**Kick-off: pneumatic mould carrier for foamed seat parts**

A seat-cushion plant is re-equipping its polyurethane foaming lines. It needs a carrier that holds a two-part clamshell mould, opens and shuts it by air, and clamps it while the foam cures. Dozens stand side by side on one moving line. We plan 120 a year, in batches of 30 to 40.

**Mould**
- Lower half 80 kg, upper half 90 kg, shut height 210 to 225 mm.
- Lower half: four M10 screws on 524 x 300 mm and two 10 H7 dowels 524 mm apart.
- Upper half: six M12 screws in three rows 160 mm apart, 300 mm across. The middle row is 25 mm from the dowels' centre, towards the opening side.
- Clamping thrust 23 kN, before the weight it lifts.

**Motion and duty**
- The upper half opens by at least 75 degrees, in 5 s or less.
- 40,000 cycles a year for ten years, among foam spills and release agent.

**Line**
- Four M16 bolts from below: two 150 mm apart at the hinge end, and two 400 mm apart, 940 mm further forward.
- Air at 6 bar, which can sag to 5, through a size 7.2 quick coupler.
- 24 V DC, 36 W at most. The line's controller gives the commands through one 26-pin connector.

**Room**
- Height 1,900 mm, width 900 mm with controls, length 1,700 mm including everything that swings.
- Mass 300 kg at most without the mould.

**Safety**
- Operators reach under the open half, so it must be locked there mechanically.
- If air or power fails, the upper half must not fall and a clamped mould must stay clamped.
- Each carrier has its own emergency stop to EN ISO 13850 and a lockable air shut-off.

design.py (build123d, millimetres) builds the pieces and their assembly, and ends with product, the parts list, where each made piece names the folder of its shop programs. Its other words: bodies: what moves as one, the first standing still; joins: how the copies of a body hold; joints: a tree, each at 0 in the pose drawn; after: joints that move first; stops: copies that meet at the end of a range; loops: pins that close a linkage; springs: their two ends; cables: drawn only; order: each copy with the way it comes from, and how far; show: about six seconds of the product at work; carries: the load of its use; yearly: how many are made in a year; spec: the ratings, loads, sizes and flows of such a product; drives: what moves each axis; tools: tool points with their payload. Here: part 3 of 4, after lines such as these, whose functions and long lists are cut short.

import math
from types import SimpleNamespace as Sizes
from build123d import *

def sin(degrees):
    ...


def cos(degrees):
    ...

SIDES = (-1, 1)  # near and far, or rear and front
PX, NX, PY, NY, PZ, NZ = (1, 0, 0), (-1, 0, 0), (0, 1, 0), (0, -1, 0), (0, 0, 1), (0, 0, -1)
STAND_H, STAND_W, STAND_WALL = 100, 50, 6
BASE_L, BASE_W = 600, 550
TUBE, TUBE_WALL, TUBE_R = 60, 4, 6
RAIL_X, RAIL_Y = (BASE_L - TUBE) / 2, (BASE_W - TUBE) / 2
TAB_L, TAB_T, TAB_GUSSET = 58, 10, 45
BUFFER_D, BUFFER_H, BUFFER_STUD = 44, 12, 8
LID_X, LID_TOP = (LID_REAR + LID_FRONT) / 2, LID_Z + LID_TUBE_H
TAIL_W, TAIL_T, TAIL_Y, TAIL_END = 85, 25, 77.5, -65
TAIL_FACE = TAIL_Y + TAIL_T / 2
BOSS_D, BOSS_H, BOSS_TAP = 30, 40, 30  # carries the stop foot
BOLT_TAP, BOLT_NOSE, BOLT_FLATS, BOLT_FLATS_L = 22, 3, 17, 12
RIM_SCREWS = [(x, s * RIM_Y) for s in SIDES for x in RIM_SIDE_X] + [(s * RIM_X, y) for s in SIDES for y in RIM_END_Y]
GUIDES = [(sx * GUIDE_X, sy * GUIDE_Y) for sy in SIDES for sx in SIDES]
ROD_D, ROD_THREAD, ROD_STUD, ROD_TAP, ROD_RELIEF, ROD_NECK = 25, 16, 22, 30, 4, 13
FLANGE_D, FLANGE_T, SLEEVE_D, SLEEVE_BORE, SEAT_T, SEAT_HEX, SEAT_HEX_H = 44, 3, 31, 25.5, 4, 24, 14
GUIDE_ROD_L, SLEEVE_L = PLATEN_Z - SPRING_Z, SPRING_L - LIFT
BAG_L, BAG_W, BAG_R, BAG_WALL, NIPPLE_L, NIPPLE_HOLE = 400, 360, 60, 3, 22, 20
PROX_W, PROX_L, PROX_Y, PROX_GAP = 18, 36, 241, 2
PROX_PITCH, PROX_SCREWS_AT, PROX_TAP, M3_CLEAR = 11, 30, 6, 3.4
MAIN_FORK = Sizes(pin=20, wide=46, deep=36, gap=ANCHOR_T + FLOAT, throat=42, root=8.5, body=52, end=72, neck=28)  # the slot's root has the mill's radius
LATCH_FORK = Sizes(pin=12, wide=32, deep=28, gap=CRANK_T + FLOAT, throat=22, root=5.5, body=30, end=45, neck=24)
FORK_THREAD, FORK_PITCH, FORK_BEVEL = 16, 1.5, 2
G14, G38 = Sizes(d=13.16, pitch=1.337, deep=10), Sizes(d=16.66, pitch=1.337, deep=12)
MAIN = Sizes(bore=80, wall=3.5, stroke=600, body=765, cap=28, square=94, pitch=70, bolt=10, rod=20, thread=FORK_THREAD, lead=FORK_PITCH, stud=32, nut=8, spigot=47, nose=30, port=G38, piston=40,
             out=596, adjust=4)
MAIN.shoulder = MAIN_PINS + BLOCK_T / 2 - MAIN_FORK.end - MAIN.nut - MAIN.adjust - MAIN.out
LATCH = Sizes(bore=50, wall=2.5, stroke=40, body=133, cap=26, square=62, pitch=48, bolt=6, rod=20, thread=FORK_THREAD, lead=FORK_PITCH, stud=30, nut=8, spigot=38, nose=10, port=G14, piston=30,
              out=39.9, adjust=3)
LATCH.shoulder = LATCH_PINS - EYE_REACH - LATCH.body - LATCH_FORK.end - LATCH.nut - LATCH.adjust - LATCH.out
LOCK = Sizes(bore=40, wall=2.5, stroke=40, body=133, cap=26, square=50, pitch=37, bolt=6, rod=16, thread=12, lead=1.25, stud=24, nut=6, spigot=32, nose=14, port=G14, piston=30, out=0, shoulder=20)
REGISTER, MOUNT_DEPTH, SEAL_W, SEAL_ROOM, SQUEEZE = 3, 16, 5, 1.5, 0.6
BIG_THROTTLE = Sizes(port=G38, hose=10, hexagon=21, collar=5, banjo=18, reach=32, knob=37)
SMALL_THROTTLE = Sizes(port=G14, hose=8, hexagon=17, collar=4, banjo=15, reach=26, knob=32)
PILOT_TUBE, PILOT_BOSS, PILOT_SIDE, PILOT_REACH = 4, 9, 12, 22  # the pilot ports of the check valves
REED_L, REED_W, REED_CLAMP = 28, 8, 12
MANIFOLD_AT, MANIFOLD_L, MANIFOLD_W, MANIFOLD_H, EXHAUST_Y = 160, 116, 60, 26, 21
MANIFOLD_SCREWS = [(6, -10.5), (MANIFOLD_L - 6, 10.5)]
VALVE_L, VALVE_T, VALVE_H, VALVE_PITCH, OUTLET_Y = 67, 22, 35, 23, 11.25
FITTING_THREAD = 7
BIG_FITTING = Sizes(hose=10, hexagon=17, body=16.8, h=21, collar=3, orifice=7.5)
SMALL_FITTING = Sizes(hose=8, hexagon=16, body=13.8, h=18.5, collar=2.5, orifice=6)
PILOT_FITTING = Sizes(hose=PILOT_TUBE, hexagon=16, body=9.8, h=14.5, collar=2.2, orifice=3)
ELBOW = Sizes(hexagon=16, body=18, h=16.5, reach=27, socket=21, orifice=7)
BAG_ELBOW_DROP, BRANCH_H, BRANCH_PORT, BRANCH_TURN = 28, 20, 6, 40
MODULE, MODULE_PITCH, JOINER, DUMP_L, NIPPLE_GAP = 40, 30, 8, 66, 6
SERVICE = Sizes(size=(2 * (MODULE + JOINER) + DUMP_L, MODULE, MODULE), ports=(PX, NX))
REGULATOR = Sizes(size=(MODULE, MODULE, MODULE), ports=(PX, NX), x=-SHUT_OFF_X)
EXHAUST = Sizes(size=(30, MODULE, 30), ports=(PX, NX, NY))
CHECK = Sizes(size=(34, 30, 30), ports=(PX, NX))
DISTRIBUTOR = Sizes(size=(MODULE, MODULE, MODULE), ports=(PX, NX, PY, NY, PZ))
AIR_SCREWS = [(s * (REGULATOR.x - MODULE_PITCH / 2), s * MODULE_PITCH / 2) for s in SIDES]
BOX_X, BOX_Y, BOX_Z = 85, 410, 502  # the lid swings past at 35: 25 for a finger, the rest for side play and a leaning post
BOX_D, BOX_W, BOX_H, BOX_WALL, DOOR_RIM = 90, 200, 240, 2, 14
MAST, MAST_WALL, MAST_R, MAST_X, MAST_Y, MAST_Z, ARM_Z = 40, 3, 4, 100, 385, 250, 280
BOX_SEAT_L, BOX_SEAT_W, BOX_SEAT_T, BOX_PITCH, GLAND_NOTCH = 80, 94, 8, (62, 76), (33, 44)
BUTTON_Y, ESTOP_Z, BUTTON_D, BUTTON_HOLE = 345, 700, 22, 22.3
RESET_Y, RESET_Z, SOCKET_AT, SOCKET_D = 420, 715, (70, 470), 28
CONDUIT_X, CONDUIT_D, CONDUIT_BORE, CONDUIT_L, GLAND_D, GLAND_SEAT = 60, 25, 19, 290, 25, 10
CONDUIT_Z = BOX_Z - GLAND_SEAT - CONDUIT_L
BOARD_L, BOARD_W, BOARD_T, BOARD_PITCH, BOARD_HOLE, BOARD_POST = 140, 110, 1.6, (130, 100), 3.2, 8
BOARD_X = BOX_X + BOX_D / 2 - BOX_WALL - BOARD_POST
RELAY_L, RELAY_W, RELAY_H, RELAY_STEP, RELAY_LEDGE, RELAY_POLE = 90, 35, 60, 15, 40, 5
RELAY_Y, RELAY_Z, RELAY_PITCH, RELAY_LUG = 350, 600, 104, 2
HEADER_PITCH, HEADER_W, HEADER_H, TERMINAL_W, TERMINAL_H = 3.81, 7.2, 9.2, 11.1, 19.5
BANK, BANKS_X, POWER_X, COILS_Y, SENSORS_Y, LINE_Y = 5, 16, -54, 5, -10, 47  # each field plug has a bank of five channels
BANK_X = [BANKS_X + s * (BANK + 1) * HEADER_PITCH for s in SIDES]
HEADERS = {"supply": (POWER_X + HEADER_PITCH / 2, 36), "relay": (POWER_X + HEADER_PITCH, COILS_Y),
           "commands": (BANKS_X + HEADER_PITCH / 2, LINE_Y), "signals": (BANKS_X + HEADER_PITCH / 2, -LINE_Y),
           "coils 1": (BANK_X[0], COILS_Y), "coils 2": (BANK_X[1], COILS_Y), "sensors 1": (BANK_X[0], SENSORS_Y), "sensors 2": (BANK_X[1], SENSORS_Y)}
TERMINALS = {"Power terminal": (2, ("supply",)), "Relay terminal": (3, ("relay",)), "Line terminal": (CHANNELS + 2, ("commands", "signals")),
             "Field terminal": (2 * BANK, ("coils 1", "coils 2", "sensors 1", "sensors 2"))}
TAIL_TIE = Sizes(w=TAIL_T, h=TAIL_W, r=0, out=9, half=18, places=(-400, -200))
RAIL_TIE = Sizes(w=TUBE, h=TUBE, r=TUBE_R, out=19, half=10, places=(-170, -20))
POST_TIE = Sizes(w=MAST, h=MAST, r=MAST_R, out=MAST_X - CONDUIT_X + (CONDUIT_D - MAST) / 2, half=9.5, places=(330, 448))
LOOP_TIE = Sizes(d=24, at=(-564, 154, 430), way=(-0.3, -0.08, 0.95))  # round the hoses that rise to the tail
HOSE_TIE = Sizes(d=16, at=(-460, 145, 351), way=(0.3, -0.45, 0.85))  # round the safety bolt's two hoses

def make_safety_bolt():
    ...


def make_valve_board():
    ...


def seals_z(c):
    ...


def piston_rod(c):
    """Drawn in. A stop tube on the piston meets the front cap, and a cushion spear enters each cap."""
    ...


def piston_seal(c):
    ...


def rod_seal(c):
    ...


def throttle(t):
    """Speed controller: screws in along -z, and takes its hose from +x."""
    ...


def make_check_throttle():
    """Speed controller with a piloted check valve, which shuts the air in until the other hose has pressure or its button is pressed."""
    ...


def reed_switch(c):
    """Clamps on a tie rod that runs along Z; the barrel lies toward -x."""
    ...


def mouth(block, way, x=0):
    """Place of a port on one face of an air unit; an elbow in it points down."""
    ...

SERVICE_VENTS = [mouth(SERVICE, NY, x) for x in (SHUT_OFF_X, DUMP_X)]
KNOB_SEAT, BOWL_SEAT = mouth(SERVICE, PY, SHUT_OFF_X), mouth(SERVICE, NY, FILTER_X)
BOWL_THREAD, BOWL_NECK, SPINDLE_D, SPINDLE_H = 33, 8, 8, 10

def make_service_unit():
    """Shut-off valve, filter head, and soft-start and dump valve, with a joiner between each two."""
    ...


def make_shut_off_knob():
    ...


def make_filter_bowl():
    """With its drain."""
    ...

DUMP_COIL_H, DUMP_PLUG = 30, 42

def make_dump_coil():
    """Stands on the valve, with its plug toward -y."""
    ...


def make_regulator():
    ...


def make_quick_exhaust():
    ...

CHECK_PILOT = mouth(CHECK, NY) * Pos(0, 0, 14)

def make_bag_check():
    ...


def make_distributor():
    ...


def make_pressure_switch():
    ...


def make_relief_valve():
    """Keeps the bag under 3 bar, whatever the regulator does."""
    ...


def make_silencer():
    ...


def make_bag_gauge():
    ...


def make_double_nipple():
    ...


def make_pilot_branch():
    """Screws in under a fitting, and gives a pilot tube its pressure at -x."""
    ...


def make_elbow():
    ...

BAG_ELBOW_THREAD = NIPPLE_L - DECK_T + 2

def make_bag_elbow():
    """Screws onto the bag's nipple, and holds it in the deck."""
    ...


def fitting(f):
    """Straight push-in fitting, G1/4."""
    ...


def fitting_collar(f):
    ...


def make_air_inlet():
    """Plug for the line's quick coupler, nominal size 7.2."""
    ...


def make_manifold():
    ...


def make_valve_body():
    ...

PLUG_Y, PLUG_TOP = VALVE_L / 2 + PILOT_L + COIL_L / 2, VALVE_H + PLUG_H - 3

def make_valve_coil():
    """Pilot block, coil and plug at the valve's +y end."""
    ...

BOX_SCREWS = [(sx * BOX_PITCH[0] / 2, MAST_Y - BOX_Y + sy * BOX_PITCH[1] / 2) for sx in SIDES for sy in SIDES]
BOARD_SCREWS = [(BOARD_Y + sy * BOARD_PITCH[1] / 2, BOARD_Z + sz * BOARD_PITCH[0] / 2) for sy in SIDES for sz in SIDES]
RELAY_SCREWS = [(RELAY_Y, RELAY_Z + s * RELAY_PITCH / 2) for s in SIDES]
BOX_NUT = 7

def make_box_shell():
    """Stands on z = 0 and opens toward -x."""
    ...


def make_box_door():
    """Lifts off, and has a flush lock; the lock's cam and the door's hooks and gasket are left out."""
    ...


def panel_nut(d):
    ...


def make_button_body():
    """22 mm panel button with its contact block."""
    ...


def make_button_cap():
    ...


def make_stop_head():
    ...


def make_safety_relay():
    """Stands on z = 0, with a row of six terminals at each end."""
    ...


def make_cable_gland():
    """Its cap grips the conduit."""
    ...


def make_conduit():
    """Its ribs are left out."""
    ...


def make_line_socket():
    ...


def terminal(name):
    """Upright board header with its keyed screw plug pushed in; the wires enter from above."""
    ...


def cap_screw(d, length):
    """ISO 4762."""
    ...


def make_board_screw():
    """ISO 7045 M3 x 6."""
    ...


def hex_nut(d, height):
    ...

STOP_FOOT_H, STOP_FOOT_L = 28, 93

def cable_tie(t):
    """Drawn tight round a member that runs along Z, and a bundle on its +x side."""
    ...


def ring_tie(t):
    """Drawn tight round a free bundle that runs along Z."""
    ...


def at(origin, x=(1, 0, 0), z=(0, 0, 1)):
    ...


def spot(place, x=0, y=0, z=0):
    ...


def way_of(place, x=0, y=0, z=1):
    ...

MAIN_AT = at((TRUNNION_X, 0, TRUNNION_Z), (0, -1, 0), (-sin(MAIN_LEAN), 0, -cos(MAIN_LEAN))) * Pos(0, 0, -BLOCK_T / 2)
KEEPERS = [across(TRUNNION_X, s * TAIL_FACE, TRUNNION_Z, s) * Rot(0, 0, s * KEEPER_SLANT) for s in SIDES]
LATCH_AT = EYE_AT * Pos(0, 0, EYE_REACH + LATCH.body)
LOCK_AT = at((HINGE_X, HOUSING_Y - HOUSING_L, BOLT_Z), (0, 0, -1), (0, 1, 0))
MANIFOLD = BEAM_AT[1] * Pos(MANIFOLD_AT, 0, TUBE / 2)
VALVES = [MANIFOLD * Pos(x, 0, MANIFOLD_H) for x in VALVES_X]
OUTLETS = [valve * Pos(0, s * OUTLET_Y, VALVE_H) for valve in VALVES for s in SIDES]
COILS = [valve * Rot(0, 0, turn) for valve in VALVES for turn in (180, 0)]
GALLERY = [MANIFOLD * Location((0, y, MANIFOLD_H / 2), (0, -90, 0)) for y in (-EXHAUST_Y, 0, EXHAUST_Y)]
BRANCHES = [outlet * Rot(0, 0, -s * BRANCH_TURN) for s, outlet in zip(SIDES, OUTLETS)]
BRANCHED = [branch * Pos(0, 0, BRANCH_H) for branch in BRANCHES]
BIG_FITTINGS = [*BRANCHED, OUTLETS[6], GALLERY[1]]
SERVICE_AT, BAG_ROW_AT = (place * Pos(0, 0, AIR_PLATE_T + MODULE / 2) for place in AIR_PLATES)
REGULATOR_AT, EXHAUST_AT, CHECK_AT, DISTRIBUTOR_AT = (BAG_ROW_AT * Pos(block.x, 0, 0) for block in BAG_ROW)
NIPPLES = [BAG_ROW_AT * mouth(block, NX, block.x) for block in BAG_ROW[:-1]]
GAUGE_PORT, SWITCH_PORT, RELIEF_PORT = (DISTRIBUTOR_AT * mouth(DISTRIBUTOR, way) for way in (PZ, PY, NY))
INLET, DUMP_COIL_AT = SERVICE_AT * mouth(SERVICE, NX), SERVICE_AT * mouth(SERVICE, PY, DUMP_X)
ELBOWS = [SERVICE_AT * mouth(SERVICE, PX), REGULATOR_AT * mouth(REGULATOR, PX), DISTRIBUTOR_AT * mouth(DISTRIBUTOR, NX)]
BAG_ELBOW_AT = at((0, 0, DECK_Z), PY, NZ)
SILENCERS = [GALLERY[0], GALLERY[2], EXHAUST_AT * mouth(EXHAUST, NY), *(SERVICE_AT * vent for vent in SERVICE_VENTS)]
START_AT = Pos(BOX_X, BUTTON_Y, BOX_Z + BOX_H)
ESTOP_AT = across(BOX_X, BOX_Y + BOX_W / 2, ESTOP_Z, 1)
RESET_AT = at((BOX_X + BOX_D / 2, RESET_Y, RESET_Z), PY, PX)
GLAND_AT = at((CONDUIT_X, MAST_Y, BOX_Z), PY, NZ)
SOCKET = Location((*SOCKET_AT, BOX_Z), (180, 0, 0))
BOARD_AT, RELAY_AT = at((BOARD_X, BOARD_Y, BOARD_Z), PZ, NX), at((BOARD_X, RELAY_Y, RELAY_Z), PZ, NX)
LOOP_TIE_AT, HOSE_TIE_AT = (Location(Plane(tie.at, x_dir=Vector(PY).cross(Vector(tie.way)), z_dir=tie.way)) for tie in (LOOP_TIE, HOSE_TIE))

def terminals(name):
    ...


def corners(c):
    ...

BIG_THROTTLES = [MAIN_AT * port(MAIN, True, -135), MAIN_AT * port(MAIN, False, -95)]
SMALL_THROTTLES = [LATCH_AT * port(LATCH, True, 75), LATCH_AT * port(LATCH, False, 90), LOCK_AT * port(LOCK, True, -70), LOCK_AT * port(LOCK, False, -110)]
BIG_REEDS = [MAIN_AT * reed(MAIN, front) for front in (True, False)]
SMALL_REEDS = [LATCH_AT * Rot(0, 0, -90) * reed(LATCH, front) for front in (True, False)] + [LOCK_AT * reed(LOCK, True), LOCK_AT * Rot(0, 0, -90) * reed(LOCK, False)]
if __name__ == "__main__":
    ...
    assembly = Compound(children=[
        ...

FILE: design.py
        LOCK_AT * rod_seal(LOCK),  # Bolt cylinder rod seal-1
        LOCK_AT * piston_rod(LOCK),  # Bolt cylinder rod-1
        *[LOCK_AT * Pos(0, 0, z) * piston_seal(LOCK) for z in seals_z(LOCK)],  # Bolt cylinder piston seal
        LOCK_AT * Pos(0, 0, LOCK.shoulder) * hex_nut(LOCK.thread, LOCK.nut),  # Bolt rod nut-1
        LOCK_AT * Pos(0, 0, LOCK.shoulder + LOCK.nut) * make_safety_bolt(),  # Safety bolt-1

        *[place * make_check_throttle() for place in BIG_THROTTLES],  # Large speed controller
        *[place * throttle(SMALL_THROTTLE) for place in SMALL_THROTTLES],  # Small speed controller
        *[place * reed_switch(MAIN) for place in BIG_REEDS],  # Lid reed switch
        *[place * reed_switch(LATCH) for place in SMALL_REEDS],  # Small reed switch
        MANIFOLD * make_manifold(),  # Valve manifold-1
        *[place * make_valve_body() for place in VALVES],  # Valve body
        *[place * make_valve_coil() for place in COILS],  # Valve coil
        *[MANIFOLD * Pos(x, y, MANIFOLD_H) * cap_screw(4, 30) for x, y in MANIFOLD_SCREWS],  # Manifold screw
        *[place * make_silencer() for place in SILENCERS],  # Silencer
        *[place * make_pilot_branch() for place in BRANCHES],  # Pilot branch
        *[place * fitting(BIG_FITTING) for place in BIG_FITTINGS],  # Large fitting
        *[place * fitting_collar(BIG_FITTING) for place in BIG_FITTINGS],  # Large fitting collar
        *[place * fitting(SMALL_FITTING) for place in OUTLETS[2:6]],  # Small fitting
        *[place * fitting_collar(SMALL_FITTING) for place in OUTLETS[2:6]],  # Small fitting collar
        OUTLETS[7] * fitting(PILOT_FITTING),  # Pilot fitting-1
        OUTLETS[7] * fitting_collar(PILOT_FITTING),  # Pilot fitting collar-1
        SERVICE_AT * make_service_unit(),  # Service unit-1
        SERVICE_AT * KNOB_SEAT * make_shut_off_knob(),  # Shut-off knob-1
        SERVICE_AT * BOWL_SEAT * make_filter_bowl(),  # Filter bowl-1
        DUMP_COIL_AT * make_dump_coil(),  # Dump coil-1
        INLET * make_air_inlet(),  # Air inlet-1
        REGULATOR_AT * make_regulator(),  # Bag regulator-1
        EXHAUST_AT * make_quick_exhaust(),  # Quick exhaust valve-1
        CHECK_AT * make_bag_check(),  # Bag check valve-1
        DISTRIBUTOR_AT * make_distributor(),  # Bag distributor-1
        *[place * make_double_nipple() for place in NIPPLES],  # Double nipple
        GAUGE_PORT * make_bag_gauge(),  # Bag gauge-1
        SWITCH_PORT * make_pressure_switch(),  # Pressure switch-1
        RELIEF_PORT * make_relief_valve(),  # Relief valve-1
        *[place * make_elbow() for place in ELBOWS],  # Elbow fitting
        BAG_ELBOW_AT * make_bag_elbow(),  # Bag elbow-1
        *[place * Pos(x, y, MODULE / 2) * cap_screw(4, 45) for place in (SERVICE_AT, BAG_ROW_AT) for x, y in AIR_SCREWS],  # Air unit screw

        Pos(BOX_X, BOX_Y, BOX_Z) * make_box_shell(),  # Control box-1
        at((BOX_X - BOX_D / 2 + BOX_WALL, BOX_Y, BOX_Z + BOX_H / 2), (0, 1, 0), (-1, 0, 0)) * make_box_door(),  # Control box door-1
        *[Location((BOX_X + x, BOX_Y + y, BOX_Z - BOX_SEAT_T), (180, 0, 0)) * cap_screw(6, 16) for x, y in BOX_SCREWS],  # Box screw
        BOARD_AT * make_valve_board(),  # Valve board-1
        *[place * terminal("Power terminal") for place in terminals("Power terminal")],  # Power terminal
        *[place * terminal("Relay terminal") for place in terminals("Relay terminal")],  # Relay terminal
        *[place * terminal("Line terminal") for place in terminals("Line terminal")],  # Line terminal
        *[place * terminal("Field terminal") for place in terminals("Field terminal")],  # Field terminal
        *[Location((BOARD_X - BOARD_T, y, z), (0, -90, 0)) * make_board_screw() for y, z in BOARD_SCREWS],  # Board screw
        RELAY_AT * make_safety_relay(),  # Safety relay-1
        *[Location((BOARD_X - RELAY_LUG, y, z), (0, -90, 0)) * make_board_screw() for y, z in RELAY_SCREWS],  # Relay screw
        START_AT * make_button_body(),  # Start button-1
        START_AT * make_button_cap(),  # Start button cap-1
        ESTOP_AT * make_button_body(),  # Stop button-1
        ESTOP_AT * make_stop_head(),  # Stop button head-1
        RESET_AT * make_button_body(),  # Reset button-1
        RESET_AT * make_button_cap(),  # Reset button cap-1
        *[place * panel_nut(BUTTON_D) for place in (START_AT, ESTOP_AT, RESET_AT)],  # Button nut
        GLAND_AT * make_cable_gland(),  # Cable gland-1
        GLAND_AT * panel_nut(GLAND_D),  # Gland nut-1
        Pos(CONDUIT_X, MAST_Y, CONDUIT_Z) * make_conduit(),  # Conduit-1
        SOCKET * make_line_socket(),  # Line socket-1
        SOCKET * panel_nut(SOCKET_D),  # Socket nut-1

        *[at((x, TAIL_Y, LID_TOP + TAIL_W / 2), (0, 1, 0), (1, 0, 0)) * cable_tie(TAIL_TIE) for x in TAIL_TIE.places],  # Tail tie
        *[at((x, RAIL_Y, STAND_H + TUBE / 2), (0, 1, 0), (1, 0, 0)) * cable_tie(RAIL_TIE) for x in RAIL_TIE.places],  # Rail tie
        *[at((MAST_X, MAST_Y, z), (-1, 0, 0)) * cable_tie(POST_TIE) for z in POST_TIE.places],  # Post tie
        LOOP_TIE_AT * ring_tie(LOOP_TIE),  # Loop tie-1
        HOSE_TIE_AT * ring_tie(HOSE_TIE),  # Hose tie-1
    ])


# ---------------------------------------------------------------- the product
def copies(name, *numbers):
    return [f"{name}-{n}" for n in numbers]


def every(name, count):
    return copies(name, *range(1, count + 1))


def made(names, finish, material="mild steel S235"):
    return {name: {"folder": name.lower().replace(" ", "_"), "material": material, "finish": finish} for name in names}


def bought(name, material, finish, grams, *threads, **more):
    return {"bought": name, "material": material, "finish": finish, "grams": grams, **({"threads": list(threads)} if threads else {}), **more}


def thread(d, pitch, start, end, male=False):
    return {"male": male, "d": d, "pitch": pitch, "from": list(start), "to": list(end)}


def stub(port=G14, length=FITTING_THREAD):
    return thread(port.d, port.pitch, (0, 0, 0), (0, 0, -length), True)


def tapped_port(start, inward, port=G14):
    return thread(port.d, port.pitch, start, Vector(start) + Vector(inward) * port.deep)


def tapped_ports(block, *more):
    return [tapped_port(spot(place), way_of(place, z=-1)) for place in [*(mouth(block, way) for way in block.ports), *more]]


def panel_thread(d, length=9):
    return thread(d, 1.5, (0, 0, 0), (0, 0, -length), True)


def nut_thread(d):
    return thread(d, 1.5, (0, 0, -BOX_WALL), (0, 0, -BOX_WALL - 5))


def cylinder_pieces(name, sold, c, grams):
    inlet = tapped_port((0, c.square / 2, -c.cap / 2), (0, -1, 0), c.port)
    pitch = {6: 1, 10: 1.5}[c.bolt]
    mounts = [thread(c.bolt, pitch, spot(corner), spot(corner, z=-c.cap)) for corner in corners(c)]
    ends = [thread(c.bolt, pitch, (0, 0, z), (0, 0, z + MOUNT_DEPTH - c.cap - 3), True) for z in (-MOUNT_DEPTH, c.cap + 3 - c.body)]
    stud = thread(c.thread, c.lead, (0, 0, c.shoulder), (0, 0, c.shoulder + c.stud), True)
    front, rear, tube, tie, rod, seal = grams
    return {f"{name} front cap": bought(sold, "aluminium", "black paint", front, inlet, *mounts), f"{name} rear cap": bought(sold, "aluminium", "black paint", rear, inlet, *mounts),
            f"{name} barrel": bought(sold, "aluminium", "anodised aluminium", tube), f"{name} tie rod": bought(sold, "steel", "zinc steel", tie, *ends),
            f"{name} rod": bought(sold, "chromed steel C45", "chrome", rod, stud), f"{name} rod seal": bought(sold, "rubber NBR", "black rubber", seal / 2),
            f"{name} piston seal": bought(sold, "rubber NBR", "black rubber", seal)}


def fixed_part(name):
    return [f"{name} front cap-1", f"{name} rear cap-1", f"{name} barrel-1", f"{name} rod seal-1", *every(f"{name} tie rod", 4)]

def moving_part(name):
    return [f"{name} rod-1", *every(f"{name} piston seal", 2)]


WHITE, YELLOW = "#f0efe9 paint", "#e9a400 paint"
MAIN_SOLD = "tie-rod air cylinder 80 x 600, magnetic piston, cushioned, 3016 N at 6 bar"
LATCH_SOLD = "tie-rod air cylinder 50 x 40 with rear eye, magnetic piston, 1178 N at 6 bar"
LOCK_SOLD = "tie-rod air cylinder 40 x 40, magnetic piston, 754 N at 6 bar"
BAG_SOLD = "flat air bag actuator 400 x 360, 25 mm stroke, 23 kN at 2 bar, G1/4"
VALVES_SOLD = "pneumatic solenoid valve island G1/4, 24 V DC 3 W, two coils on each: two 5/3 with exhaust centre, two 5/2"
SERVICE_SOLD = "air service unit G1/4, 10 bar: lockable shut-off valve, 40 micron filter, soft-start and dump solenoid valve 24 V DC 3 W"
BOX_SOLD = "steel wall enclosure 200 x 240 x 90 with lift-off door and flush lock"
START_SOLD, ESTOP_SOLD = "industrial push button 22 mm, momentary, raised, 1 NO, 24 V 3 A", "emergency stop button 22 mm, 40 mm head, twist release, 2 NC, 24 V 3 A"
RESET_SOLD = "industrial push button 22 mm, momentary, raised, blue, 1 NO, 24 V 3 A"
BUSH_STOCK = ("mild steel strip with sintered bronze and PTFE lining", "bronze")

PIECES = {
    **made(["Base side rail", "Base top rail", "Base end rail", "Base upright", "Deck bearer", "Deck", "Outrigger beam", "Valve beam", "Outrigger tip", "Anchor foot", "Anchor lug", "Earth tab",
            "Air plate", "Switch tab", "Catch", "Mould pad", "Post backing", "Shelf", "Long gusset", "Short gusset", "Hinge cheek", "Bolt cheek", "Access cheek", "Hinge spacer", "Catch cheek", "Catch block", "Stop tab", "Tab gusset",
            "Box arm", "Box post", "Box seat", "Lid side", "Lid end", "Lid rung", "Lid spine", "Tail bar", "Tail upright", "Leg backing", "Rear pad", "Leg", "Lock leg", "Front backing", "Front pad",
            "Latch ear", "Cylinder ear", "Stop boss", "Tail cheek", "Keeper", "Cross bar", "Crank", "Trunnion block"], WHITE),
    **made(["Hook"], WHITE, "structural steel S355"),
    **made(["Main fork", "Latch fork"], "#dfe2e8 paint", "structural steel S355"),
    **made(["Rear stand", "Front stand"], "black paint"),
    **made(["Platen", "Side rim", "End rim", "Platen flag"], YELLOW),
    **made(["Hinge pin", "Eye pin", "Safety bolt"], "blackened steel", "alloy steel 42CrMo4"),
    **made(["Pivot pin", "Long pivot pin", "Crank pin", "Trunnion pin"], "chrome", "alloy steel 42CrMo4"),
    **made(["Guide rod"], "blackened steel", "steel C45"),
    **made(["Spring seat"], "zinc steel", "free-cutting steel 11SMnPb30"),
    **made(["Guide bush"], "bronze", "phosphor bronze"),
    **made(["Return spring"], "#e8790c paint", "spring steel"),
    **made(["Bolt housing"], "black paint", "aluminium 6061-T6"),
    **made(["Valve board"], "green", "FR4"),
    **cylinder_pieces("Main cylinder", MAIN_SOLD, MAIN, (640, 520, 1760, 450, 2700, 6)),
    **cylinder_pieces("Latch cylinder", LATCH_SOLD, LATCH, (250, 230, 90, 22, 480, 4)),
    "Latch cylinder eye": bought(LATCH_SOLD, "cast iron", "black paint", 330),
    **cylinder_pieces("Bolt cylinder", LOCK_SOLD, LOCK, (150, 140, 72, 22, 320, 3)),
    "Air bag base": bought(BAG_SOLD, "fabric-reinforced rubber NR", "black rubber", 750, stub(length=NIPPLE_L)),
    "Air bag top": bought(BAG_SOLD, "fabric-reinforced rubber NR", "black rubber", 700),
    "Valve manifold": bought(VALVES_SOLD, "aluminium", "aluminium", 420, *[tapped_port((0, y, MANIFOLD_H / 2), (1, 0, 0)) for y in (-EXHAUST_Y, 0, EXHAUST_Y)]),
    "Valve body": bought(VALVES_SOLD, "aluminium", "aluminium", 110, *[tapped_port((0, s * OUTLET_Y, VALVE_H), (0, 0, -1)) for s in SIDES]),
    "Valve coil": bought(VALVES_SOLD, "pa6 over copper", "black plastic", 95),
    "Large speed controller": bought("one-way flow control elbow with piloted check valve and manual release, G3/8, 10 mm tube, 4 mm pilot, 10 bar", "brass", "nickel", 95, stub(G38, G38.deep - 2)),
    "Small speed controller": bought("one-way flow control elbow G1/4, 8 mm tube, 10 bar", "brass", "nickel", 38, stub(G14, G14.deep - 2)),
    "Large fitting": bought("push-in pneumatic fitting G1/4, 10 mm tube, straight, 10 bar", "brass", "nickel", 28.4, stub()),
    "Large fitting collar": bought("push-in pneumatic fitting G1/4, 10 mm tube, straight, 10 bar", "pom", "#1f48c8 plastic", 0.6),
    "Small fitting": bought("push-in pneumatic fitting G1/4, 8 mm tube, straight, 10 bar", "brass", "nickel", 22.3, stub()),
    "Small fitting collar": bought("push-in pneumatic fitting G1/4, 8 mm tube, straight, 10 bar", "pom", "#1f48c8 plastic", 0.42),
    "Silencer": bought("sintered pneumatic silencer G1/4", "brass", "brass", 16, stub()),
    "Pilot fitting": bought("push-in pneumatic fitting G1/4, 4 mm tube, straight, 10 bar", "brass", "nickel", 20.4, stub()),
    "Pilot fitting collar": bought("push-in pneumatic fitting G1/4, 4 mm tube, straight, 10 bar", "pom", "#1f48c8 plastic", 0.14),
    "Pilot branch": bought("pneumatic branch fitting G1/4 male and female, with captive sealing ring and a push-in swivel outlet for 4 mm tube, 10 bar", "brass", "nickel", 36, stub(), tapped_port((0, 0, BRANCH_H), NZ)),
    "Elbow fitting": bought("push-in pneumatic swivel elbow G1/4, 10 mm tube, 10 bar", "brass and pbt", "nickel", 24, stub()),
    "Bag elbow": bought("push-in pneumatic swivel elbow G1/4 female, 10 mm tube, 10 bar", "brass and pbt", "nickel", 62, thread(G14.d, G14.pitch, (0, 0, 0), (0, 0, BAG_ELBOW_THREAD))),
    "Double nipple": bought("swivel double nipple G1/4 with seals, 10 bar", "brass", "nickel", 21, stub(), thread(G14.d, G14.pitch, (0, 0, NIPPLE_GAP), (0, 0, NIPPLE_GAP + FITTING_THREAD), True)),
    "Service unit": bought(SERVICE_SOLD, "aluminium", "aluminium", 560, *tapped_ports(SERVICE, *SERVICE_VENTS), thread(BOWL_THREAD, 1.5, spot(BOWL_SEAT), spot(BOWL_SEAT, z=-BOWL_NECK))),
    "Shut-off knob": bought(SERVICE_SOLD, "pa6", "red plastic", 12),
    "Filter bowl": bought(SERVICE_SOLD, "pc", "clear", 32, panel_thread(BOWL_THREAD, BOWL_NECK)),
    "Dump coil": bought(SERVICE_SOLD, "pa6 over copper", "black plastic", 85),
    "Bag regulator": bought("air pressure regulator G1/4, 0.5 to 4 bar, with reverse flow and a locking knob", "aluminium", "black paint", 190, *tapped_ports(REGULATOR)),
    "Quick exhaust valve": bought("quick exhaust valve G1/4, 10 bar", "aluminium", "aluminium", 85, *tapped_ports(EXHAUST)),
    "Bag check valve": bought("piloted pneumatic check valve G1/4 with manual release, 4 mm pilot, 10 bar", "aluminium", "aluminium", 80, *tapped_ports(CHECK)),
    "Bag distributor": bought("air distributor block, five ports G1/4, 10 bar", "aluminium", "aluminium", 140, *tapped_ports(DISTRIBUTOR)),
    "Bag gauge": bought("pressure gauge 50 mm, 0 to 4 bar, back entry G1/4", "steel and brass", "black paint", 94, stub()),
    "Pressure switch": bought("pressure switch G1/4, 1 to 4 bar, 24 V 0.5 A", "brass", "black plastic", 55, stub()),
    "Relief valve": bought("pneumatic safety relief valve G1/4, set to 3 bar", "brass", "brass", 52, stub()),
    "Air inlet": bought("quick-coupling plug, nominal size 7.2, G1/4, 10 bar", "brass", "nickel", 24, stub()),
    "Platen switch": bought("inductive proximity switch 18 x 18 x 36, range 4 mm, two wires, 24 V 0.1 A, with M3 inserts", "pbt", "black plastic", 25,
                            *[thread(3, 0.5, (s * PROX_PITCH / 2, PROX_W / 2, -PROX_SCREWS_AT), (s * PROX_PITCH / 2, PROX_W / 2 - PROX_TAP, -PROX_SCREWS_AT)) for s in SIDES]),
    "Lid reed switch": bought("reed switch 24 V 0.1 A with clamp clip for a 10 mm tie rod", "pa6", "black plastic", 12),
    "Small reed switch": bought("reed switch 24 V 0.1 A with clamp clip for a 6 mm tie rod", "pa6", "black plastic", 9),
    "Control box": bought(BOX_SOLD, "steel", "#dddad6 paint", 2100, *[thread(6, 1, (x, y, 0), (x, y, BOX_NUT)) for x, y in BOX_SCREWS],
                          *[thread(3, 0.5, (BOARD_X - BOX_X, y - BOX_Y, z - BOX_Z), (BOARD_X - BOX_X + BOARD_POST - 1, y - BOX_Y, z - BOX_Z)) for y, z in BOARD_SCREWS + RELAY_SCREWS]),
    "Control box door": bought(BOX_SOLD, "steel", "#c9c4c2 paint", 560),
    "Start button": bought(START_SOLD, "pa66", "black plastic", 31, panel_thread(BUTTON_D, 14)),
    "Start button cap": bought(START_SOLD, "pc", "#12a07a plastic", 3),
    "Stop button": bought(ESTOP_SOLD, "pa6", "black plastic", 31, panel_thread(BUTTON_D, 14)),
    "Stop button head": bought(ESTOP_SOLD, "pa6", "red plastic", 14),
    "Reset button": bought(RESET_SOLD, "pa66", "black plastic", 31, panel_thread(BUTTON_D, 14)),
    "Reset button cap": bought(RESET_SOLD, "pc", "#1f48c8 plastic", 3),
    "Safety relay": bought("two-channel emergency stop safety relay with monitored reset, 24 V DC 2.5 W, 2 NO contacts 6 A, for screw fixing", "pa66", "#e9c400 plastic", 190),
    "Button nut": bought("panel nut M22 x 1.5", "pa6", "grey plastic", 3, nut_thread(BUTTON_D)),
    "Cable gland": bought("conduit gland M25 x 1.5 with clamp for 25 mm conduit, nylon", "pa6", "black plastic", 18, panel_thread(GLAND_D)),
    "Conduit": bought("corrugated nylon conduit 25 mm, 290 long", "pa6", "black plastic", 30),
    "Gland nut": bought("gland locknut M25 x 1.5", "pa6", "black plastic", 3, nut_thread(GLAND_D)),
    "Line socket": bought("circular panel connector 28 mm, 26 pins, keyed, 60 V 5 A", "zinc", "nickel", 48, panel_thread(SOCKET_D)),
    "Socket nut": bought("panel nut M28 x 1.5", "brass", "nickel", 13, nut_thread(SOCKET_D)),
    **{name: bought(f"pluggable board terminal, pitch 3.81, {poles} poles, keyed, 160 V 8 A", "pa66", "green plastic", poles) for name, (poles, _) in TERMINALS.items()},
    "Tail tie": bought("cable tie 4.8 x 300, nylon, 220 N", "pa66", "white plastic", 2, flexible=True),
    "Rail tie": bought("cable tie 4.8 x 370, nylon, 220 N", "pa66", "white plastic", 2.1, flexible=True),
    "Post tie": bought("cable tie 4.8 x 300, nylon, 220 N", "pa66", "white plastic", 2, flexible=True),
    **{name: bought("cable tie 4.8 x 160, nylon, 220 N", "pa66", "white plastic", 1, flexible=True) for name in ("Loop tie", "Hose tie")},
    "Buffer": bought("polyurethane buffer 44 x 12 with M8 stud", "TPU", "#e8590c plastic", 32, thread(BUFFER_STUD, 1.25, (0, 0, 0), (0, 0, -TAB_T), True)),
    "Stop foot": bought("steel levelling foot M12 x 65, base 40, 800 kg", "steel", "zinc steel", 182, thread(12, 1.75, (0, 0, STOP_FOOT_H), (0, 0, STOP_FOOT_L), True)),
    "Hinge bush": bought("flanged composite bush 25 x 28 x 11.5, flange 35", *BUSH_STOCK, 14),
    "Latch bush": bought("flanged composite bush 20 x 23 x 11.5, flange 30", *BUSH_STOCK, 12),
    "Trunnion bush": bought("flanged composite bush 20 x 23 x 21.5, flange 30", *BUSH_STOCK, 20),
    "Anchor bush": bought("wrapped composite bush 20 x 23 x 20", *BUSH_STOCK, 15.2),
    "Crank bush": bought("wrapped composite bush 12 x 14 x 12", *BUSH_STOCK, 3.68),
    "Hinge circlip": bought("shaft circlip DIN 471 25 x 1.2, groove 23.9 x 1.3", "spring steel", "blackened spring steel", 1.8, flexible=True),
    "Pivot circlip": bought("shaft circlip DIN 471 20 x 1.2, groove 19 x 1.3", "spring steel", "blackened spring steel", 1.3, flexible=True),
    "Small circlip": bought("shaft circlip DIN 471 12 x 1, groove 11.5 x 1.1", "spring steel", "blackened spring steel", 0.5, flexible=True),
    "Guide screw": bought("countersunk socket screw ISO 10642 M16 x 40, class 10.9", "steel", "blackened steel", 74, thread(16, 2, (0, 0, -9), (0, 0, -40), True)),
    "Rim screw": {"bought": "ISO10642 M6x30"},
    "Keeper screw": {"bought": "ISO4762 M5x12"},
    "Trunnion screw": {"bought": "ISO4762 M10x40"},
    "Housing screw": {"bought": "ISO4762 M6x100"},
    "Eye screw": {"bought": "ISO4762 M6x20"},
    "Box screw": {"bought": "ISO4762 M6x16"},
    "Manifold screw": {"bought": "ISO4762 M4x30"},
    "Air unit screw": {"bought": "ISO4762 M4x45"},
    "Flag screw": {"bought": "ISO10642 M4x12"},
    "Switch screw": {"bought": "ISO4762 M3x8"},
    "Board screw": {"bought": "ISO7045 M3x6"},
    "Relay screw": {"bought": "ISO7045 M3x6"},
    "Foot nut": {"bought": "ISO4035 M12"},
    "Main rod nut": {"bought": "ISO4035 M16x1.5"},
    "Latch rod nut": {"bought": "ISO4035 M16x1.5"},
    "Bolt rod nut": {"bought": "ISO4035 M12x1.25"},
}

PIECES["Stop boss"]["threads"] = [thread(12, 1.75, (0, 0, 0), (0, 0, BOSS_TAP))]
PIECES["Guide rod"]["threads"] = [thread(ROD_THREAD, 2, (0, 0, -ROD_RELIEF), (0, 0, -ROD_STUD), True), thread(ROD_THREAD, 2, (0, 0, GUIDE_ROD_L), (0, 0, GUIDE_ROD_L - ROD_TAP))]
PIECES["Spring seat"]["threads"] = [thread(ROD_THREAD, 2, (0, 0, 0), (0, 0, -SEAT_T - SEAT_HEX_H))]
PIECES["Main fork"]["threads"] = [thread(FORK_THREAD, FORK_PITCH, (0, 0, -MAIN_FORK.end), (0, 0, -MAIN_FORK.throat))]
PIECES["Latch fork"]["threads"] = [thread(FORK_THREAD, FORK_PITCH, (0, 0, -LATCH_FORK.end), (0, 0, -LATCH_FORK.throat))]
PIECES["Safety bolt"]["threads"] = [thread(LOCK.thread, LOCK.lead, (0, 0, 0), (0, 0, BOLT_TAP))]

# Each weldment in the order of the jig: the copy, the way it comes from, and what it is MAG welded to.
# Tubes and posts are welded all round, and the deck is stitched. Beads, vees and the dressed edges are not drawn
# The stands are welded on last and painted black
BASE_WELDS = [
    ("Base side rail-1", PZ, []), ("Base end rail-1", NX, ["Base side rail-1"]), ("Base end rail-2", PX, ["Base side rail-1"]), ("Base side rail-2", PY, copies("Base end rail", 1, 2)),
    *[(f"Base upright-{3 * k + n}", PZ, [f"Base side rail-{k + 1}", *{1: ["Base end rail-1"], 2: [], 3: ["Base end rail-2"]}[n]]) for k in (0, 1) for n in (1, 2, 3)],
    ("Base top rail-1", PZ, copies("Base upright", 1, 2, 3)), ("Base top rail-2", PZ, copies("Base upright", 4, 5, 6)),
    ("Base end rail-3", NX, [*every("Base top rail", 2), *copies("Base upright", 1, 4)]), ("Base end rail-4", PX, [*every("Base top rail", 2), *copies("Base upright", 3, 6)]),
    *[(bearer, PZ, every("Base top rail", 2)) for bearer in every("Deck bearer", 2)],
    ("Deck-1", PZ, [*every("Base top rail", 2), *copies("Base end rail", 3, 4), *every("Deck bearer", 2)]),
    ("Outrigger beam-1", NX, ["Base end rail-1"]), ("Valve beam-1", NX, ["Base end rail-1"]), ("Outrigger tip-1", NX, ["Outrigger beam-1", "Valve beam-1"]),
    ("Anchor foot-1", NX, ["Outrigger tip-1"]), ("Anchor lug-1", PZ, ["Anchor foot-1", "Outrigger tip-1"]),
    ("Earth tab-1", PZ, ["Valve beam-1"]), ("Switch tab-1", NX, ["Base end rail-3"]), *[(pad, PY, ["Base top rail-2"]) for pad in every("Air plate", 2)],
    *[(f"Long gusset-{n}", NX if n < 3 else PX, ["Base end rail-1" if n < 3 else "Base end rail-2"]) for n in range(1, 7)],
    ("Short gusset-1", NX, ["Outrigger beam-1", "Base upright-1"]), ("Short gusset-2", NX, ["Valve beam-1", "Base upright-4"]),
    *[(f"Shelf-{n}", NX, [f"Long gusset-{n}", f"Short gusset-{n}"]) for n in (1, 2)],
    ("Shelf-3", PX, copies("Long gusset", 3, 4)), ("Shelf-4", PX, copies("Long gusset", 5, 6)),
    *[(f"Post backing-{n}", PZ, [f"Shelf-{n}", "Base end rail-3" if n < 3 else "Base end rail-4"]) for n in range(1, 5)],
    ("Hinge cheek-1", PZ, ["Shelf-1", "Post backing-1"]), ("Hinge cheek-2", PZ, ["Shelf-1", "Post backing-1"]),
    ("Bolt cheek-1", PZ, ["Shelf-2", "Post backing-2"]), ("Access cheek-1", PZ, ["Shelf-2", "Post backing-2"]),
    ("Hinge spacer-1", NX, every("Hinge cheek", 2)), ("Hinge spacer-2", NX, every("Hinge cheek", 2)), ("Hinge spacer-3", NX, ["Bolt cheek-1", "Access cheek-1"]),
    *[(f"Catch cheek-{2 * k + n}", PZ, [f"Shelf-{k + 3}", f"Post backing-{k + 3}"]) for k in (0, 1) for n in (1, 2)],
    *[(f"{name}-{k + 1}", PX, copies("Catch cheek", 2 * k + 1, 2 * k + 2)) for k in (0, 1) for name in ("Catch block", "Catch")],
    *[(f"Stop tab-{n}", PZ, [f"Catch cheek-{n + 1}"]) for n in (1, 2)],
    *[(f"Tab gusset-{n}", PX, [f"Catch cheek-{n + 1}", f"Stop tab-{n}"]) for n in (1, 2)],
    ("Box arm-1", PY, ["Base top rail-2"]), ("Box post-1", PY, ["Box arm-1"]), ("Box seat-1", PZ, ["Box post-1"]),
    ("Rear stand-1", NX, ["Outrigger tip-1", "Outrigger beam-1", "Valve beam-1"]), ("Front stand-1", PX, ["Base end rail-2"]),
]
LID_WELDS = [
    ("Lid side-1", PZ, []), ("Lid end-1", NX, ["Lid side-1"]), ("Lid end-2", PX, ["Lid side-1"]), ("Lid side-2", PY, every("Lid end", 2)),
    *[(rung, PZ, every("Lid side", 2)) for rung in every("Lid rung", 3)],
    ("Lid spine-1", PZ, copies("Lid rung", 2, 3)),
    *[(f"Mould pad-{2 * k + n}", NZ, [f"Lid rung-{k + 1}"]) for k in range(3) for n in (1, 2)],
    *[(f"Leg backing-{n}", NX, ["Lid end-1"]) for n in (1, 2)], *[(f"Front backing-{n}", PX, ["Lid end-2"]) for n in (1, 2)],
    *[(f"Tail bar-{n}", PZ, ["Lid end-1", "Lid rung-1"]) for n in (1, 2)], *[(f"Tail upright-{n}", PZ, [f"Tail bar-{n}"]) for n in (1, 2)],
    *[(f"Tail cheek-{n}", PZ, [f"Tail upright-{n}"]) for n in (1, 2)],
    *[(f"Rear pad-{n}", PZ, ["Lid end-1", f"Leg backing-{n}", f"Tail bar-{n}"]) for n in (1, 2)],
    ("Leg-1", NX, ["Leg backing-1", "Rear pad-1"]), ("Lock leg-1", NX, ["Leg backing-2", "Rear pad-2"]),
    *[(f"Front pad-{n}", PZ, ["Lid end-2", f"Front backing-{n}"]) for n in (1, 2)],
    *[(f"Latch ear-{2 * k + n}", PX, [f"Front backing-{k + 1}"]) for k in (0, 1) for n in (1, 2)],
    *[(ear, PZ, ["Lid spine-1"]) for ear in every("Cylinder ear", 2)],
    ("Stop boss-1", NZ, ["Front backing-1"]),
]
LATCH_WELDS = [("Cross bar-1", PZ, []), ("Hook-1", NZ, ["Cross bar-1"]), ("Hook-2", NZ, ["Cross bar-1"]), ("Crank-1", PZ, ["Cross bar-1"])]

JOINS = [[copy, other, "weld"] for copy, _, others in BASE_WELDS + LID_WELDS + LATCH_WELDS for other in others]
JOINS += [[f"Hinge bush-{2 * k + n}", leg, "press"] for k, leg in enumerate(("Leg-1", "Lock leg-1")) for n in (1, 2)]
JOINS += [[f"Latch bush-{2 * k + n}", f"Hook-{k + 1}", "press"] for k in (0, 1) for n in (1, 2)]
JOINS += [[copy, "Trunnion block-1", "press"] for copy in every("Trunnion bush", 2)]
JOINS += [["Anchor bush-1", "Anchor lug-1", "press"], ["Crank bush-1", "Crank-1", "press"], ["Shut-off knob-1", "Service unit-1", "press"]]
JOINS += [[f"Guide bush-{2 * k + n}", f"Base top rail-{k + 1}", "glue"] for k in (0, 1) for n in (1, 2)]  # retaining compound
BOARD_PLUGS = [every(name, len(places)) for name, (_, places) in TERMINALS.items()]
JOINS += [[copy, "Valve board-1", "solder"] for plugs in BOARD_PLUGS for copy in plugs]
JOINS += [["Air bag top-1", "Platen-1", "rests"]]  # only its air presses the bag against the platen
TIES = [*((tie, "Tail bar-2") for tie in every("Tail tie", 2)), *((tie, "Base side rail-2") for tie in every("Rail tie", 2)), *((tie, "Box post-1") for tie in every("Post tie", 2))]
JOINS += [[tie, member, "tie"] for tie, member in TIES] + [["Conduit-1", "Cable gland-1", "clamp"]]
JOINS += [[switch, "Main cylinder tie rod-3", "clamp"] for switch in every("Lid reed switch", 2)]
JOINS += [[switch, "Latch cylinder tie rod-4", "clamp"] for switch in every("Small reed switch", 2)] + [[f"Small reed switch-{n}", f"Bolt cylinder tie rod-{n}", "clamp"] for n in (3, 4)]


def put(what, way=PZ, travel=40):
    return {"put": [what] if isinstance(what, str) else list(what), "from": list(way), "travel": travel}


def led(what, *moves):
    return {"put": [what], "path": [list(move) for move in moves]}


def group(name, *steps):
    return {"group": name, "steps": list(steps)}


def jig(welds):
    return [put(copy, way, 100) for copy, way, _ in welds]


def pinned(pin, clip, first, way):
    return [put(pin, way, 80), put(f"{clip}-{first}", NY, 6), put(f"{clip}-{first + 1}", PY, 6)]


def fitted(size, places, *numbers):
    return [put([f"{size} fitting-{n}", f"{size} fitting collar-{n}"], way_of(places[n - 1]), 12) for n in numbers]


def screwed_in(name, places, *numbers, travel=16):
    return [put(f"{name}-{n}", way_of(places[n - 1]), travel) for n in numbers]


def clipped(name, places, *numbers):
    return [put(f"{name}-{n}", way_of(places[n - 1], 1, 0, 0), 20) for n in numbers]


MAIN_WAY, LATCH_WAY = way_of(MAIN_AT), way_of(LATCH_AT)
# The platen's, keepers' and cylinders' screws go in with medium threadlocker, the guide rods into their seats with a high-strength one; pipe threads are sealed.
# A spring seat and its spring, at free length, stand on the sill while the rod is screwed in from above; the platen's screw then draws them up and loads the spring.
# Set at low pressure, in this order: the stop foot until the hooks' teeth pass 2.5 under the catches, the main fork until the safety bolt enters, the latch fork, the cushions, the switches.
VALVE_ISLAND = ["Valve manifold-1", *every("Valve body", 4), *every("Valve coil", 8)]
ORDER = [
    *jig(BASE_WELDS), put("Anchor bush-1", PY, 25), put("Buffer-1", PZ, 15),
    *[led(f"Guide bush-{n}", (0, 0, -TUBE - 5), (0, math.copysign(80, y), 0)) for n, (_, y) in enumerate(GUIDES, 1)],
    *[step for n, (_, y) in enumerate(GUIDES, 1) for step in (
        group(f"spring {n}", put(f"Spring seat-{n}"), put(f"Return spring-{n}")),
        put(f"@spring {n}", (0, math.copysign(1, y), 0), 80), put(f"Guide rod-{n}", PZ, 170))],
    put(["Air bag base-1", "Air bag top-1"], PZ, 30),
    put("Bag elbow-1", NZ, 20),
    group("service unit", put(["Service unit-1", "Shut-off knob-1", "Filter bowl-1", "Dump coil-1"]), put("Air inlet-1", PX, 12), put("Elbow fitting-1", NX, 12), put(copies("Silencer", 4, 5), NZ, 12)),
    group("bag row", put("Bag regulator-1"), put("Elbow fitting-2", NX, 12),
          *[put(copy, PX, 12) for copy in ("Double nipple-1", "Quick exhaust valve-1", "Double nipple-2", "Bag check valve-1", "Double nipple-3", "Bag distributor-1", "Elbow fitting-3")],
          put(["Silencer-3", "Relief valve-1"], NZ, 12), put("Pressure switch-1", PZ, 12)),
    put("@service unit", PY, 20), put("@bag row", PY, 20), put(every("Air unit screw", 4), PY, 50), put("Bag gauge-1", PY, 12),
    group("platen", put("Platen-1"), put(every("Side rim", 2), NZ), put("End rim-1", NZ), put("End rim-2", NZ), put(every("Rim screw", len(RIM_SCREWS)))),
    led("@platen", (0, 0, 45), (0, -600, 0)), put(every("Guide screw", 4), PZ, 45),
    put("Platen flag-1", NX, 20), put(every("Flag screw", 2), NX, 16), put("Platen switch-1", NX, 30), put(every("Switch screw", 2), PY, 12),
    group("safety bolt", put(fixed_part("Bolt cylinder") + moving_part("Bolt cylinder")), put("Bolt rod nut-1", PY, 30), put("Safety bolt-1", PY, 30), put("Bolt housing-1", PY, 100),
          *screwed_in("Small speed controller", SMALL_THROTTLES, 3, 4), *clipped("Small reed switch", SMALL_REEDS, 3, 4)),
    led("@safety bolt", (0, -19.5, 0), (-100, 0, 0)), put(every("Housing screw", 4), PY, 160),
    group("lid", *jig(LID_WELDS), put(copies("Hinge bush", 1, 3), NY, 15), put(copies("Hinge bush", 2, 4), PY, 15),
          group("foot", put("Stop foot-1"), put("Foot nut-1")), put("@foot", NZ, 30)),
    put("@lid", PZ, 120), *pinned("Hinge pin-1", "Hinge circlip", 1, NY), *pinned("Hinge pin-2", "Hinge circlip", 3, PY),
    group("latch", *jig(LATCH_WELDS), put(copies("Latch bush", 1, 3), NY, 15), put(copies("Latch bush", 2, 4), PY, 15), put("Crank bush-1", PY, 15)),
    put("@latch", PX, 80), *pinned("Pivot pin-1", "Pivot circlip", 1, NY), *pinned("Long pivot pin-1", "Pivot circlip", 3, PY),
    group("latch cylinder", put([*fixed_part("Latch cylinder"), "Latch cylinder eye-1", *moving_part("Latch cylinder")]), put(every("Eye screw", 4), way_of(LATCH_AT, z=-1), 25),
          put("Latch rod nut-1", LATCH_WAY, 30), put("Latch fork-1", LATCH_WAY, 30),
          *screwed_in("Small speed controller", SMALL_THROTTLES, 1, 2), *clipped("Small reed switch", SMALL_REEDS, 1, 2)),
    put("@latch cylinder", PZ, 80), *pinned("Eye pin-1", "Small circlip", 1, NY), *pinned("Crank pin-1", "Small circlip", 3, NY),
    group("main cylinder", put(fixed_part("Main cylinder") + moving_part("Main cylinder")),
          group("trunnion", put("Trunnion block-1"), put("Trunnion bush-1", NY, 25), put("Trunnion bush-2", PY, 25)), put("@trunnion", MAIN_WAY, 720), put(every("Trunnion screw", 4), MAIN_WAY, 45),
          put("Main rod nut-1", MAIN_WAY, 45), put("Main fork-1", MAIN_WAY, 35),
          *screwed_in("Large speed controller", BIG_THROTTLES, 1, 2), *clipped("Lid reed switch", BIG_REEDS, 1, 2)),
    led("@main cylinder", (0, 0, 70), (-300, 0, 0)), *pinned("Pivot pin-2", "Pivot circlip", 5, NY),
    *[step for n, place in enumerate(KEEPERS, 1) for step in (
        put(f"Trunnion pin-{n}", way_of(place), 55), put(f"Keeper-{n}", way_of(place, 0, 1, 0), 20), put(copies("Keeper screw", 2 * n - 1, 2 * n), way_of(place), 16))],
    group("valves", put(VALVE_ISLAND), put(copies("Silencer", 1, 2), way_of(GALLERY[0]), 12), put(every("Pilot branch", 2), PZ, 12),
          *fitted("Large", BIG_FITTINGS, 1, 2, 3, 4), *fitted("Small", OUTLETS[2:6], 1, 2, 3, 4), *fitted("Pilot", OUTLETS[7:], 1)),
    put("@valves", PZ, 60), put(every("Manifold screw", 2), PZ, 35),
    group("box", put("Control box-1"), put("Cable gland-1", NZ, 12), led("Gland nut-1", (0, 0, 35), (-100, 0, 0)), put("Line socket-1", NZ, 20), put("Socket nut-1", PZ, 18),
          put(["Start button-1", "Start button cap-1"], PZ, 50), put("Button nut-1", NZ, 48), put(["Stop button-1", "Stop button head-1"], PY, 50), put("Button nut-2", NY, 48),
          put(["Reset button-1", "Reset button cap-1"], PX, 50), led("Button nut-3", (-48, 0, 0), (0, 0, -40), (-60, 0, 0)),
          group("board", put("Valve board-1"), *[put(plugs, NX, 10) for plugs in BOARD_PLUGS]), put("@board", NX, 100), put(every("Board screw", 4), NX, 10),
          put("Safety relay-1", NX, 100), put(every("Relay screw", 2), NX, 10), put("Control box door-1", NX, 20)),
    put("@box", PZ, 40), put(every("Box screw", 4), NZ, 20), put("Conduit-1", NZ, 25),
    *[{"put": [tie], "in_place": "tied"} for tie in [*(tie for tie, _ in TIES), "Loop tie-1", "Hose tie-1"]],
]


def on(body, *points):
    return [(body, point, None) for point in points]


def end_at(body, place, x=0, y=0, z=0, way=PZ, sign=1):
    """A cable's end on a fitting; sign -1 where the cable arrives."""
    return [(body, spot(place, x, y, z), tuple(sign * v for v in way_of(place, *way)))]


def headings(stops):
    """Where no direction is given, a cable runs smoothly from the point before to the point after."""
    points = [Vector(point) for _, point, _ in stops]
    steps = [Vector(), *((b - a).normalized() for a, b in zip(points, points[1:])), Vector()]
    return [(Vector(way) if way else steps[k] + steps[k + 1]).normalized() for k, (_, _, way) in enumerate(stops)]


def cable(d, finish, *legs):
    stops = [stop for leg in legs for stop in leg]
    return {"d": d, "finish": finish, "through": [[body, [round(v, 1) for v in point], [round(v, 3) for v in way]] for (body, point, _), way in zip(stops, headings(stops))]}


def backward(stops):
    return [(body, point, way and tuple(-v for v in way)) for body, point, way in stops[::-1]]


def beside(stops, k, pitch=3.7):
    """The k-th of up to nineteen leads that are bundled round one line: one in the middle, six round it and twelve outside."""
    radius, turn = [(0, 0), *((pitch, 60 * n) for n in range(6)), *((pitch / 2 / sin(15), 15 + 30 * n) for n in range(12))][k]
    side, out = Vector(PX), []
    for (body, point, _), way in zip(stops[::-1], headings(stops)[::-1]):
        side = (side - way * side.dot(way)).normalized()
        out.insert(0, (body, tuple(Vector(point) + (side * cos(turn) + way.cross(side) * sin(turn)) * radius), tuple(way)))
    return out


def from_fitting(place, f, sign=1):
    return end_at("frame", place, z=f.h + f.collar, sign=sign)


def from_elbow(place, h=ELBOW.h, sign=1):
    return end_at("frame", place, ELBOW.reach, 0, h, PX, sign)


def pilot(n, *legs):
    """From the branch on one of the lid valve's outlets to the check valve on the other's port."""
    t = BIG_THROTTLE
    return cable(PILOT_TUBE, HOSE, end_at("frame", BRANCHES[n], -PILOT_REACH, 0, BRANCH_PORT, NX), on("frame", spot(BRANCHES[n], -PILOT_REACH - 28, 0, 40)), loop(8 + n), *legs,
                 end_at("main cylinder", BIG_THROTTLES[1 - n], PILOT_REACH, -PILOT_SIDE, t.collar + t.banjo / 2, PX, -1))


def into_throttle(body, place, t):
    return end_at(body, place, t.reach, 0, t.collar + t.banjo / 2, PX, -1)


def from_reed(body, place, c, way):
    return end_at(body, place, REED_W / 2 - c.bolt / 2, c.bolt / 2 + 3 + REED_W / 2, way * REED_L / 2, (0, 0, way))


def channel_x(k):
    """Middle of the k-th pair of pins of the field plugs."""
    return BANK_X[k // BANK] + HEADER_PITCH * (2 * (k % BANK) + 1 - BANK)


def header(name, shift=0):
    x, y = HEADERS[name]
    return end_at("frame", BOARD_AT, x + shift, y, BOARD_T + TERMINAL_H, sign=-1)


def field(y, k, shift=0):
    """The k-th channel of the coils' or the sensors' row."""
    return end_at("frame", BOARD_AT, channel_x(k) + shift, y, BOARD_T + TERMINAL_H, sign=-1)


def relay(end, k, sign=-1):
    """The k-th terminal at the relay's upper (1) or lower end (-1)."""
    return end_at("frame", RELAY_AT, end * (RELAY_L - RELAY_STEP) / 2, RELAY_POLE * (k - 2.5), RELAY_LEDGE, sign=sign)


def loop(k):
    """The loop between the valves and the tail, for the k-th hose or lead of the bundle."""
    # It hangs free, and goes slack as the lid opens; its two points are given on the frame
    dx, dy = [(5, -4.5), (-5, -4.5), (4, 4.5), (-4, 4.5), (10, 1), (9.5, 4), (0, 9), (3, 10), (-10, 1), (0, -10)][k]
    return [*end_at("frame", LOOP_TIE_AT, dx, dy), *on("frame", (-604 + dx, 138 + dy, 540))]


def along_tail(k):
    """The k-th of two hoses and two leads, through the ties on the far tail bar."""
    (rear, front), tied, z = TAIL_TIE.places, TAIL_FACE + TAIL_TIE.out / 2, LID_TOP + TAIL_W / 2 + 9 * (1.5 - k)
    return on("lid", (-575, 118 + 3 * k, 680 - 4 * k), (-470, 100, z), (rear, tied, z), ((rear + front) / 2, 101, z), (front, tied, z), (-70, 102, z + 6))


HOSE, COIL_LEAD, SENSOR_LEAD = "#d9d8cf plastic", "#e6e0d8 plastic", "#b9b7b0 plastic"
TRUNK_Y, TRUNK_Z = (BASE_W + RAIL_TIE.out) / 2, STAND_H + TUBE / 2
UP_CONDUIT = [("frame", (CONDUIT_X, MAST_Y, z), PZ) for z in (CONDUIT_Z, BOX_Z + 12)]
TRUNK = [*(("frame", (x, TRUNK_Y, TRUNK_Z), PX) for x in RAIL_TIE.places), *on("frame", (45, 345, 140)), *UP_CONDUIT]  # along the base's far rail and up to the box
COIL_LINE = [*on("frame", (-592, 178, 266), (-620, 194, 212), (-612, 200, 155), (-560, 200, 125), (-300, 296, 126)), *TRUNK]
SENSOR_LINE = [*on("frame", (-385, 275, 195), (-300, 296, 142)), *TRUNK]
DOWN_LOOP = on("frame", (-470, 205, 330))
SENSOR_STARTS = [
    (from_reed("main cylinder", BIG_REEDS[0], MAIN, 1), on("main cylinder", (-590, 85, 965), (-615, 104, 800)), backward(loop(4)), DOWN_LOOP),
    (from_reed("main cylinder", BIG_REEDS[1], MAIN, 1), on("main cylinder", (-555, 72, 1100), (-598, 88, 965), (-620, 106, 800)), backward(loop(5)), DOWN_LOOP),
    (from_reed("latch cylinder", SMALL_REEDS[0], LATCH, -1), on("latch cylinder", spot(LATCH_AT, 24, 44, -86)), on("lid", (135, 52, 774), (40, 60, 750)), backward(along_tail(2)), backward(loop(6)), DOWN_LOOP),
    (from_reed("latch cylinder", SMALL_REEDS[1], LATCH, -1), on("latch cylinder", spot(LATCH_AT, 21, 36, -120)), on("lid", (110, 48, 764), (40, 64, 744)), backward(along_tail(3)), backward(loop(7)), DOWN_LOOP),
    (from_reed("frame", SMALL_REEDS[2], LOCK, 1), on("frame", (-366, 40, 494), (-402, 110, 455), (-420, 195, 340))),
    (from_reed("frame", SMALL_REEDS[3], LOCK, 1), on("frame", (-372, 10, 428), (-400, 110, 405), (-414, 195, 325)))]

# Air: 6 bar from the line through the service unit (shut-off that takes a padlock, filter, soft start and dump) to the valve island.
# The lid's and the bag's valves vent both outlets when no coil is on. Piloted check valves, on the main cylinder's ports and before the bag, then hold the lid and the clamp,
# also when the line's air fails or a hose to them bursts; each has a button that lets its air out. The bag valve's second outlet opens the bag's check valve.
# The regulator is set to 2 bar by the gauge. Gauge, pressure switch and the 3 bar relief valve lie on the bag's side of every valve.
# Supply: one rail of 24 V DC, 1.5 A, from the line's cabinet through the 26-pin socket and the board's 2 A fuse.
# The stop button's two contacts work the safety relay. One relay contact feeds the coils' common, the other closes the line's stop loop; a stop cuts every coil and dumps the air.
# The relay's lower terminals are 23 and 24 (stop loop), A1, 13, 14 (common) and A2. A1 and 13 each have a lead from the "relay" plug's +24 V pole, in one twin ferrule.
# Only the reset button brings the common back. The PLC reads the common on "signals", drops its commands with it, and waits for the start button.
# Nine coils of 3 W (lid open and shut, latch in and out, bolt in and out, bag fill and vent, dump valve) go to the "coils" plugs; the line's PLC sinks them through "commands".
# Six reed switches (both ends of lid, latch and bolt), the platen switch, the pressure switch and the start button go to "sensors", and on to the PLC through "signals".
# The leads of coils and reed switches have two cores each. One output and one input are spare, for a guard or a second start button.
# The PLC draws the hooks only with the platen down, and shuts the lid only with the bolt back. When the air returns, it first drives the lid toward the end at which it stands,
# which fills the chamber that brakes the next swing.
CABLES = [
    cable(10, HOSE, from_fitting(BRANCHED[0], BIG_FITTING), loop(0), on("main cylinder", (-618, 86, 800)), into_throttle("main cylinder", BIG_THROTTLES[0], BIG_THROTTLE)),
    cable(10, HOSE, from_fitting(BRANCHED[1], BIG_FITTING), loop(1), on("main cylinder", (-632, 90, 800), (-598, 56, 1000), (-508, 22, 1290)), into_throttle("main cylinder", BIG_THROTTLES[1], BIG_THROTTLE)),
    pilot(0, on("main cylinder", (-639, 95, 800), (-599, 64, 1000), (-508, 30, 1290))),
    pilot(1, on("main cylinder", (-624, 78, 800))),
    cable(8, HOSE, from_fitting(OUTLETS[2], SMALL_FITTING), loop(2), along_tail(0), on("lid", (50, 35, 772), (170, 24, 796)), into_throttle("latch cylinder", SMALL_THROTTLES[0], SMALL_THROTTLE)),
    cable(8, HOSE, from_fitting(OUTLETS[3], SMALL_FITTING), loop(3), along_tail(1), on("lid", (40, 22, 764)), into_throttle("latch cylinder", SMALL_THROTTLES[1], SMALL_THROTTLE)),
    cable(8, HOSE, from_fitting(OUTLETS[4], SMALL_FITTING), end_at("frame", HOSE_TIE_AT, y=-HOSE_TIE.d / 4), on("frame", (-412, 100, 425)), into_throttle("frame", SMALL_THROTTLES[2], SMALL_THROTTLE)),
    cable(8, HOSE, from_fitting(OUTLETS[5], SMALL_FITTING), end_at("frame", HOSE_TIE_AT, y=HOSE_TIE.d / 4), on("frame", (-418, 100, 445), (-392, 0, 482)), into_throttle("frame", SMALL_THROTTLES[3], SMALL_THROTTLE)),
    cable(10, HOSE, from_elbow(ELBOWS[0]), [("frame", (125, 255, 200), NY)], on("frame", (-20, 70, 195), (-262, 15, 200), (-380, 20, 182), (-520, 26, 178), (-590, 70, 176)), from_fitting(GALLERY[1], BIG_FITTING, -1)),
    cable(10, HOSE, from_fitting(OUTLETS[6], BIG_FITTING), on("frame", (-425, 115, 305), (-375, 50, 270), (-290, 40, 215), (-185, 110, 203)), [("frame", (-166, 255, 203), PY)], from_elbow(ELBOWS[1], sign=-1)),

    cable(PILOT_TUBE, HOSE, from_fitting(OUTLETS[7], PILOT_FITTING), on("frame", (-428, 128, 312), (-372, 58, 274), (-290, 48, 218), (-110, 120, 212)), [("frame", (-55, 262, 212), PY)], end_at("frame", CHECK_AT * CHECK_PILOT, sign=-1)),
    cable(10, HOSE, from_elbow(ELBOWS[2]), [("frame", (26, 258, 208), NY)], on("frame", (10, 130, 245)), from_elbow(BAG_ELBOW_AT, BAG_ELBOW_DROP, -1)),
    *[cable(3.5, COIL_LEAD, end_at("frame", place, 0, PLUG_Y, PLUG_TOP), on("frame", spot(Pos(-15, -7, 0) * place, 0, PLUG_Y, PLUG_TOP + 32 + 2 * k)), beside(COIL_LINE, k), field(COILS_Y, k)) for k, place in enumerate(COILS)],
    cable(3.5, COIL_LEAD, end_at("frame", DUMP_COIL_AT, 0, -DUMP_PLUG, DUMP_COIL_H / 2, NY), on("frame", (165, 378, 275), (115, 390, 178)), beside(UP_CONDUIT, 18), field(COILS_Y, 8)),
    *[cable(3, SENSOR_LEAD, *start, beside(SENSOR_LINE, 8 + k), field(SENSORS_Y, k)) for k, start in enumerate(SENSOR_STARTS)],
